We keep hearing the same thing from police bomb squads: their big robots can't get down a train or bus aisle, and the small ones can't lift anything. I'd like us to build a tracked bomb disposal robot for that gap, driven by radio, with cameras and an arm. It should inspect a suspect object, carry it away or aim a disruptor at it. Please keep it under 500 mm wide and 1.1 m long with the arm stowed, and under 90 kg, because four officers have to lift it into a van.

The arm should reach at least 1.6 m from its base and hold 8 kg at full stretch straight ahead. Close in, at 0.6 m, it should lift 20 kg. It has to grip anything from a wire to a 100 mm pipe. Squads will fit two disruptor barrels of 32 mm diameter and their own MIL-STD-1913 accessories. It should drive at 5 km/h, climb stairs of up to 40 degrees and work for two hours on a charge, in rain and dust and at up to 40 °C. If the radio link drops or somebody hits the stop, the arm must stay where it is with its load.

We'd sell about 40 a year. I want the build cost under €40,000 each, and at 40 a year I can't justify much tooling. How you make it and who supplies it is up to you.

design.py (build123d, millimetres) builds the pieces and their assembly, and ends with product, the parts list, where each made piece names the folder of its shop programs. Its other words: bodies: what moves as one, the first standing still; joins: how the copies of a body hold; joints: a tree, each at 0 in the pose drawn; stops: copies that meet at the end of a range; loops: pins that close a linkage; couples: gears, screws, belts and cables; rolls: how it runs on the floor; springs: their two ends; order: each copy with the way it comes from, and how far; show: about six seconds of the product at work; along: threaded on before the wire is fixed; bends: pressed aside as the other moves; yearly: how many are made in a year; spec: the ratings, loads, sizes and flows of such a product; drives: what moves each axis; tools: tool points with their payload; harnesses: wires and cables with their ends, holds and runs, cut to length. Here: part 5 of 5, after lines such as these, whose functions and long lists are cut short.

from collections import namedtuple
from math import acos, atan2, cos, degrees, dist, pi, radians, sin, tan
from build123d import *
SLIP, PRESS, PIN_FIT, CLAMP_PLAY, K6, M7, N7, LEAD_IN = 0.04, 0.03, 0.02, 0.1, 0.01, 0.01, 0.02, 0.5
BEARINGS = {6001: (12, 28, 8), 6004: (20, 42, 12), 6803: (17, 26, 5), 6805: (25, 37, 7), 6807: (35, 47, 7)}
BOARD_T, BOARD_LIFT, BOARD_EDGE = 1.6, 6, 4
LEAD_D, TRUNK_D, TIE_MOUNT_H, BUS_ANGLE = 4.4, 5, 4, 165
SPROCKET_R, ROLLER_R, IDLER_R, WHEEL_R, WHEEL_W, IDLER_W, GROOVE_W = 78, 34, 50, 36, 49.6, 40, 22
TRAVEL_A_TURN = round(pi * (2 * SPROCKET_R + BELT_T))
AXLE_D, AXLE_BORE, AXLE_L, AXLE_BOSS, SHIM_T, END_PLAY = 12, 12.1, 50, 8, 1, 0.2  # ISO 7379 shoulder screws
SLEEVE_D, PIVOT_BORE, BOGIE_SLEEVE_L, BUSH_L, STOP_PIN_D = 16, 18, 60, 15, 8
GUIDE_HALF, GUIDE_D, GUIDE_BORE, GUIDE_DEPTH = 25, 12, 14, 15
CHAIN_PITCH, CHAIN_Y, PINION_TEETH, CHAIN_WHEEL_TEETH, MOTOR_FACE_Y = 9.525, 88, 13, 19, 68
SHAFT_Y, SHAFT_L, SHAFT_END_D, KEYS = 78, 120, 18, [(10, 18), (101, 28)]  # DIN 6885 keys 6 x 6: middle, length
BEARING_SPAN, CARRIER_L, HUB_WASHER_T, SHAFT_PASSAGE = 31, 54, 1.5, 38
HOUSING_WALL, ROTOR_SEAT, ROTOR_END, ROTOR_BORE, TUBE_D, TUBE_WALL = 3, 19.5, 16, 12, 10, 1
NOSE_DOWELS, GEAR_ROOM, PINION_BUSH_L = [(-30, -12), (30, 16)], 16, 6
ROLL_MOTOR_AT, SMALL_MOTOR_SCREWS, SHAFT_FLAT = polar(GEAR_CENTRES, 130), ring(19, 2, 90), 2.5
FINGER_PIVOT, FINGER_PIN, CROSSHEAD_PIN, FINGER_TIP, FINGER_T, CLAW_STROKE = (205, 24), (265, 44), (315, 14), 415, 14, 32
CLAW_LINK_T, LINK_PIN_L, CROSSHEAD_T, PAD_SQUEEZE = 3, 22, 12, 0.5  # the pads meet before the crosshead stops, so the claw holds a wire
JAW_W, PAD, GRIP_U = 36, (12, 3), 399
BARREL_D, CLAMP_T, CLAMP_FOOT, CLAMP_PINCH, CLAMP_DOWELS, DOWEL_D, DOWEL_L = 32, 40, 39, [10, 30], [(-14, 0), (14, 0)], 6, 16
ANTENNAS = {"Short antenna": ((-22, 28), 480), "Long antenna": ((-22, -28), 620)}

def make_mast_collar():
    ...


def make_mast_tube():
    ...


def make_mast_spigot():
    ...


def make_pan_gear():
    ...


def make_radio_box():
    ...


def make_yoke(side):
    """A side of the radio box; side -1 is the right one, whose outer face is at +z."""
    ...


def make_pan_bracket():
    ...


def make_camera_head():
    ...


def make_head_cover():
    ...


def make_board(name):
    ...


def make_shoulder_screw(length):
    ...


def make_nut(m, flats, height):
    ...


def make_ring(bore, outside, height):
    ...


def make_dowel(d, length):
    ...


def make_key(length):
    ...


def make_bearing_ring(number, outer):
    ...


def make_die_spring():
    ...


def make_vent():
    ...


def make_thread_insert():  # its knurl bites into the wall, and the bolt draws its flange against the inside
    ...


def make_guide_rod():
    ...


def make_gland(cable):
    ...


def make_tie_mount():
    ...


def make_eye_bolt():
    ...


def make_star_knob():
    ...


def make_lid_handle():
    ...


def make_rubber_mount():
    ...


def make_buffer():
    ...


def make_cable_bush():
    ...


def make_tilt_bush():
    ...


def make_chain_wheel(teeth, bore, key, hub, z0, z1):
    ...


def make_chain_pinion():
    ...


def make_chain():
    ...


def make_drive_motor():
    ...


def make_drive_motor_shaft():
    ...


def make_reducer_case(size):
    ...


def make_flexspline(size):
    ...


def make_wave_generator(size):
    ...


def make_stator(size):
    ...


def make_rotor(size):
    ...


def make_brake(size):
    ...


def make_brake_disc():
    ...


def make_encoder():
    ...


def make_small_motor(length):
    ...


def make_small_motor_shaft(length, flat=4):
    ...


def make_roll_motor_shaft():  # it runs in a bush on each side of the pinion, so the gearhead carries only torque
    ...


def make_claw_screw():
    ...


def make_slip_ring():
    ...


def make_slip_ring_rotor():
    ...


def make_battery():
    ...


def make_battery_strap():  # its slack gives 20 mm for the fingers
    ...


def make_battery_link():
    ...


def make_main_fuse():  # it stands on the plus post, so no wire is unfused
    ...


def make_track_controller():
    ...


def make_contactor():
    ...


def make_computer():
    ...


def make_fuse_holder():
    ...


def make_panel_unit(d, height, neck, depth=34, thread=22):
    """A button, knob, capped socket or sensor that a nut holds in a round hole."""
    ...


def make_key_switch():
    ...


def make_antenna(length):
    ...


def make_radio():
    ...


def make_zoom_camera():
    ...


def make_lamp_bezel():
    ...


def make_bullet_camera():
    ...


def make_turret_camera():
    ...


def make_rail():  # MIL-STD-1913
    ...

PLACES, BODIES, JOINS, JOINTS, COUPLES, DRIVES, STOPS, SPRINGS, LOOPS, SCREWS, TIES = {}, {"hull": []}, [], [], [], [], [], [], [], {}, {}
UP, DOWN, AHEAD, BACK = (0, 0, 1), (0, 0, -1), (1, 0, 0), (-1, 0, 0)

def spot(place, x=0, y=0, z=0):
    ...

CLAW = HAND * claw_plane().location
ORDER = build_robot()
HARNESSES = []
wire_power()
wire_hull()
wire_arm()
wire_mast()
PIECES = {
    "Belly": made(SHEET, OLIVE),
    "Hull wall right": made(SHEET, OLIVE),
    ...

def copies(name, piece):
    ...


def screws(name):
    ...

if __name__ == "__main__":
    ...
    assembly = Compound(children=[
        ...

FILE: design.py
        *copies("Mast collar bright", make_mast_collar()),  # Mast collar bright
        *copies("Mast collar black", make_mast_collar()),  # Mast collar black
        *copies("Mast tube", make_mast_tube()),  # Mast tube
        *copies("Mast spigot", make_mast_spigot()),  # Mast spigot
        *copies("Pan gear", make_pan_gear()),  # Pan gear
        *copies("Radio box", make_radio_box()),  # Radio box
        *copies("Yoke right", make_yoke(-1)),  # Yoke right
        *copies("Yoke left", make_yoke(1)),  # Yoke left
        *copies("Pan bracket", make_pan_bracket()),  # Pan bracket
        *copies("Camera head", make_camera_head()),  # Camera head
        *copies("Head cover", make_head_cover()),  # Head cover
        *copies("Power board", make_board("Power board")),  # Power board
        *copies("Joint board", make_board("Joint board")),  # Joint board
        *copies("Twin board", make_board("Twin board")),  # Twin board
        *copies("Reducer case 32", make_reducer_case(32)),  # Reducer case 32
        *copies("Reducer case 25", make_reducer_case(25)),  # Reducer case 25
        *copies("Reducer case 20", make_reducer_case(20)),  # Reducer case 20
        *copies("Flexspline 32", make_flexspline(32)),  # Flexspline 32
        *copies("Flexspline 25", make_flexspline(25)),  # Flexspline 25
        *copies("Flexspline 20", make_flexspline(20)),  # Flexspline 20
        *copies("Wave generator 32", make_wave_generator(32)),  # Wave generator 32
        *copies("Wave generator 25", make_wave_generator(25)),  # Wave generator 25
        *copies("Wave generator 20", make_wave_generator(20)),  # Wave generator 20
        *copies("Stator 32", make_stator(32)),  # Stator 32
        *copies("Stator 25", make_stator(25)),  # Stator 25
        *copies("Stator 20", make_stator(20)),  # Stator 20
        *copies("Rotor 32", make_rotor(32)),  # Rotor 32
        *copies("Rotor 25", make_rotor(25)),  # Rotor 25
        *copies("Rotor 20", make_rotor(20)),  # Rotor 20
        *copies("Brake 32", make_brake(32)),  # Brake 32
        *copies("Brake 25", make_brake(25)),  # Brake 25
        *copies("Brake 20", make_brake(20)),  # Brake 20
        *copies("Brake disc 32", make_brake_disc()),  # Brake disc 32
        *copies("Brake disc 25", make_brake_disc()),  # Brake disc 25
        *copies("Brake disc 20", make_brake_disc()),  # Brake disc 20
        *copies("Encoder", make_encoder()),  # Encoder
        *copies("Encoder motor ring", make_ring(ROTOR_END, 30, 2.5)),  # Encoder motor ring
        *copies("Encoder output ring", make_ring(TUBE_D + SLIP, 30, 2.5)),  # Encoder output ring
        *copies("Track gearmotor", make_drive_motor()),  # Track gearmotor
        *copies("Track gearmotor shaft", make_drive_motor_shaft()),  # Track gearmotor shaft
        *copies("Chain wheel", make_chain_wheel(CHAIN_WHEEL_TEETH, SHAFT_END_D, 6, 32, -11, 10)),  # Chain wheel
        *copies("Chain pinion", make_chain_pinion()),  # Chain pinion
        *copies("Chain", make_chain()),  # Chain
        *copies("Shaft seal", make_ring(20, 35, 7)),  # Shaft seal
        *copies("Key 6x18", make_key(18)),  # Key 6x18
        *copies("Key 6x28", make_key(28)),  # Key 6x28
        *copies("End washer", make_ring(6.6, 22, 2)),  # End washer
        *copies("Shim", make_ring(AXLE_D, 17, 1)),  # Shim
        *copies("Idler sleeve", make_ring(AXLE_BORE, 16, IDLER_W - 2 * BEARINGS[6001][2])),  # Idler sleeve
        *copies("Die spring", make_die_spring()),  # Die spring
        *copies("Guide rod", make_guide_rod()),  # Guide rod
        *copies("Guide bush", make_ring(GUIDE_D + SLIP, GUIDE_BORE + PRESS, BUSH_L)),  # Guide bush
        *copies("Pivot bush", make_ring(SLEEVE_D, PIVOT_BORE + PRESS, BUSH_L)),  # Pivot bush
        *copies("Inner pinion bush", make_ring(6 + SLIP, 10 + PRESS, PINION_BUSH_L)),  # Inner pinion bush
        *copies("Outer pinion bush", make_ring(2 * SHAFT_FLAT + SLIP, 8 + PRESS, PINION_BUSH_L)),  # Outer pinion bush
        *copies("Hub washer", make_ring(SHAFT_END_D, 25, HUB_WASHER_T)),  # Hub washer
        *copies("Thread insert", make_thread_insert()),  # Thread insert
        *copies("Shoulder screw 12x50", make_shoulder_screw(50)),  # Shoulder screw 12x50
        *copies("Shoulder screw 12x70", make_shoulder_screw(70)),  # Shoulder screw 12x70
        *copies("Roll gearmotor", make_small_motor(66)),  # Roll gearmotor
        *copies("Roll gearmotor shaft", make_roll_motor_shaft()),  # Roll gearmotor shaft
        *copies("Claw gearmotor", make_small_motor(66)),  # Claw gearmotor
        *copies("Claw screw", make_claw_screw()),  # Claw screw
        *copies("Pan gearmotor", make_small_motor(52)),  # Pan gearmotor
        *copies("Pan gearmotor shaft", make_small_motor_shaft(24)),  # Pan gearmotor shaft
        *copies("Tilt gearmotor", make_small_motor(52)),  # Tilt gearmotor
        *copies("Tilt gearmotor shaft", make_small_motor_shaft(13)),  # Tilt gearmotor shaft
        *copies("Slip ring", make_slip_ring()),  # Slip ring
        *copies("Slip ring rotor", make_slip_ring_rotor()),  # Slip ring rotor
        *copies("Cable bush", make_cable_bush()),  # Cable bush
        *copies("Tilt bush", make_tilt_bush()),  # Tilt bush
        *copies("Battery", make_battery()),  # Battery
        *copies("Board fuse", make_fuse_holder()),  # Board fuse
        *copies("Arm breaker", make_fuse_holder()),  # Arm breaker
        *copies("Main fuse", make_main_fuse()),  # Main fuse
        *copies("Battery strap", make_battery_strap()),  # Battery strap
        *copies("Battery link", make_battery_link()),  # Battery link
        *copies("Contactor", make_contactor()),  # Contactor
        *copies("Track controller", make_track_controller()),  # Track controller
        *copies("Computer", make_computer()),  # Computer
        *copies("Radio", make_radio()),  # Radio
        *copies("Stop button", make_panel_unit(36, 30, 22)),  # Stop button
        *copies("Isolator", make_panel_unit(34, 28, 26)),  # Isolator
        *copies("Tether socket", make_panel_unit(36, 26, 32)),  # Tether socket
        *copies("Disruptor interface", make_panel_unit(34, 22, 34, 14, 16)),  # Disruptor interface
        *copies("Key switch", make_key_switch()),  # Key switch
        *copies("Drive camera", make_panel_unit(40, 14, 38)),  # Drive camera
        *copies("Loudspeaker", make_panel_unit(56, 14, 54, 18)),  # Loudspeaker
        *copies("Mast socket M12", make_panel_unit(15, 10, 14, 14, 16)),  # Mast socket M12
        *copies("Panel nut M22", make_nut(22, 26, 4)),  # Panel nut M22
        *copies("Panel nut M16", make_nut(16, 19, 3)),  # Panel nut M16
        *copies("Short antenna", make_antenna(ANTENNAS["Short antenna"][1])),  # Short antenna
        *copies("Long antenna", make_antenna(ANTENNAS["Long antenna"][1])),  # Long antenna
        *copies("Zoom camera", make_zoom_camera()),  # Zoom camera
        *copies("Lamp bezel", make_lamp_bezel()),  # Lamp bezel
        *copies("Bullet camera", make_bullet_camera()),  # Bullet camera
        *copies("Turret camera", make_turret_camera()),  # Turret camera
        *copies("Accessory rail", make_rail()),  # Accessory rail
        *copies("Gland", make_gland(LEAD_D)),  # Gland
        *copies("Mast gland", make_gland(TRUNK_D)),  # Mast gland
        *copies("Panel nut M8", make_nut(8, 11, 3)),  # Panel nut M8
        *copies("Tie mount", make_tie_mount()),  # Tie mount
        *copies("Star knob", make_star_knob()),  # Star knob
        *copies("Lid handle", make_lid_handle()),  # Lid handle
        *copies("Towing eye", make_eye_bolt()),  # Towing eye
        *copies("Arm buffer", make_buffer()),  # Arm buffer
        *copies("Rubber mount", make_rubber_mount()),  # Rubber mount
        *copies("Board spacer", make_ring(3.2, 6, BOARD_LIFT)),  # Board spacer
        *copies("Stop pin", make_dowel(STOP_PIN_D, 16)),  # Stop pin
        *copies("Dowel", make_dowel(DOWEL_D, DOWEL_L)),  # Dowel
        *copies("Link pin", make_dowel(6, LINK_PIN_L)),  # Link pin
        *copies("Finger pin", make_dowel(8, 55)),  # Finger pin
        *copies("Vent", make_vent()),  # Vent
        *copies("Sealing washer M4", make_ring(4.1, 7.2, 1)),  # Sealing washer M4
        *copies("Sealing washer M5", make_ring(5.7, 10, 1)),  # Sealing washer M5
        *copies("Sealing washer M6", make_ring(6.7, 22, 2)),  # Sealing washer M6
        *copies("Thick washer M8", make_ring(8.4, 21, 4)),  # Thick washer M8
        *copies("Washer M5", make_ring(5.3, 10, 1)),  # Washer M5
        *copies("Washer M10", make_ring(10.5, 20, 2)),  # Washer M10
        *copies("Nut M4", make_nut(4, 7, 3.2)),  # Nut M4
        *copies("Nut M5", make_nut(5, 8, 4.7)),  # Nut M5
        *copies("Nut M6", make_nut(6, 10, 5.2)),  # Nut M6
        *copies("Nut M8", make_nut(8, 13, 6.8)),  # Nut M8
        *copies("Nut M10", make_nut(10, 16, 8.4)),  # Nut M10
        *copies("Bearing 6001 inner", make_bearing_ring(6001, False)),  # Bearing 6001 inner
        *copies("Bearing 6001 outer", make_bearing_ring(6001, True)),  # Bearing 6001 outer
        *copies("Bearing 6004 inner", make_bearing_ring(6004, False)),  # Bearing 6004 inner
        *copies("Bearing 6004 outer", make_bearing_ring(6004, True)),  # Bearing 6004 outer
        *copies("Bearing 6803 inner", make_bearing_ring(6803, False)),  # Bearing 6803 inner
        *copies("Bearing 6803 outer", make_bearing_ring(6803, True)),  # Bearing 6803 outer
        *copies("Bearing 6805 inner", make_bearing_ring(6805, False)),  # Bearing 6805 inner
        *copies("Bearing 6805 outer", make_bearing_ring(6805, True)),  # Bearing 6805 outer
        *copies("Bearing 6807 inner", make_bearing_ring(6807, False)),  # Bearing 6807 inner
        *copies("Bearing 6807 outer", make_bearing_ring(6807, True)),  # Bearing 6807 outer
        *screws("Button screw M3x10"),  # Button screw M3x10
        *screws("Button screw M3x12"),  # Button screw M3x12
        *screws("Button screw M4x8"),  # Button screw M4x8
        *screws("Button screw M4x10"),  # Button screw M4x10
        *screws("Button screw M4x12"),  # Button screw M4x12
        *screws("Button screw M4x16"),  # Button screw M4x16
        *screws("Button screw M10x80"),  # Button screw M10x80
        *screws("Cap screw M3x8"),  # Cap screw M3x8
        *screws("Cap screw M3x12"),  # Cap screw M3x12
        *screws("Cap screw M3x16"),  # Cap screw M3x16
        *screws("Cap screw M3x25"),  # Cap screw M3x25
        *screws("Cap screw M3x40"),  # Cap screw M3x40
        *screws("Cap screw M3x50"),  # Cap screw M3x50
        *screws("Cap screw M4x8"),  # Cap screw M4x8
        *screws("Cap screw M4x12"),  # Cap screw M4x12
        *screws("Cap screw M4x16"),  # Cap screw M4x16
        *screws("Cap screw M4x30"),  # Cap screw M4x30
        *screws("Cap screw M4x40"),  # Cap screw M4x40
        *screws("Cap screw M5x16"),  # Cap screw M5x16
        *screws("Cap screw M5x20"),  # Cap screw M5x20
        *screws("Cap screw M5x25"),  # Cap screw M5x25
        *screws("Cap screw M5x60"),  # Cap screw M5x60
        *screws("Cap screw M6x16"),  # Cap screw M6x16
        *screws("Cap screw M6x20"),  # Cap screw M6x20
        *screws("Cap screw M6x40"),  # Cap screw M6x40
        *screws("Cap screw M6x55"),  # Cap screw M6x55
        *screws("Cap screw M8x20"),  # Cap screw M8x20
        *screws("Cap screw M8x25"),  # Cap screw M8x25
        *screws("Cap screw M8x50"),  # Cap screw M8x50
        *screws("Cap screw M8x60"),  # Cap screw M8x60
        *screws("Cap screw M8x110"),  # Cap screw M8x110
        *screws("Hex screw M8x80"),  # Hex screw M8x80
        *screws("Set screw M3x5"),  # Set screw M3x5
        *screws("Set screw M4x6"),  # Set screw M4x6
        *screws("Set screw M4x16"),  # Set screw M4x16
        *screws("Sunk screw M3x10"),  # Sunk screw M3x10
        *screws("Sunk screw M3x12"),  # Sunk screw M3x12
        *screws("Sunk screw M3x16"),  # Sunk screw M3x16
        *screws("Sunk screw M4x16"),  # Sunk screw M4x16
        *screws("Sunk screw M5x12"),  # Sunk screw M5x12
        *screws("Sunk screw M5x16"),  # Sunk screw M5x16
        *screws("Sunk screw M5x20"),  # Sunk screw M5x20
        *screws("Sunk screw M8x20"),  # Sunk screw M8x20
    ])

product = {
    "name": "Tracked bomb disposal robot",
    "yearly": 40,
    "pieces": {name: piece if "bought" in piece else {"folder": name.lower().replace(" ", "_"), **piece} for name, piece in PIECES.items()},
    "bodies": BODIES,
    "joins": JOINS,
    "joints": JOINTS,
    "stops": STOPS,
    "loops": LOOPS,
    "couples": COUPLES,
    "springs": SPRINGS,
    # The track gives way as a bogie swings, and a track that has grown longer lets its idler out.
    "bends": [[f"Track cords-{1 + k // count}", f"{wheel}-{1 + k}"] for wheel, count in (("Road wheel", 4), ("Idler", 1)) for k in range(2 * count)],
    "drives": DRIVES,
    "rolls": {"along": AHEAD, "wheels": []},
    "tools": [{"on": "Palm-1", "at": spot(CLAW, z=GRIP_U), "payload_kg": 8}],
    "harnesses": HARNESSES,
    "order": ORDER,
    "show": [
        {"move": {"roll": TRAVEL_A_TURN, "right track": 360, "left track": 360, "tilt": 45, "pan": -20}, "seconds": 1.2},
        {"move": {"shoulder": -80, "elbow": 85, "upper elbow": -185, "wrist": 130, "claw": CLAW_STROKE}, "seconds": 2},
        {"move": {"shoulder": -88, "wrist": 145, "claw roll": 90, "tilt": 25, "pan": 0}, "seconds": 1},
        {"move": {"claw": 8}, "seconds": 0.6},
        {"move": {"shoulder": -60, "turret": -50, "pan": -35, "roll": 0, "right track": 0, "left track": 0}, "seconds": 1.6},
    ],
    # The watts are the mean draw: emptied in two hours, the batteries give about 320 Wh.
    "spec": {"size": [930, 440, None], "grams": 71000, "volts": 24, "watts": 160, "run_hours": 2},
}
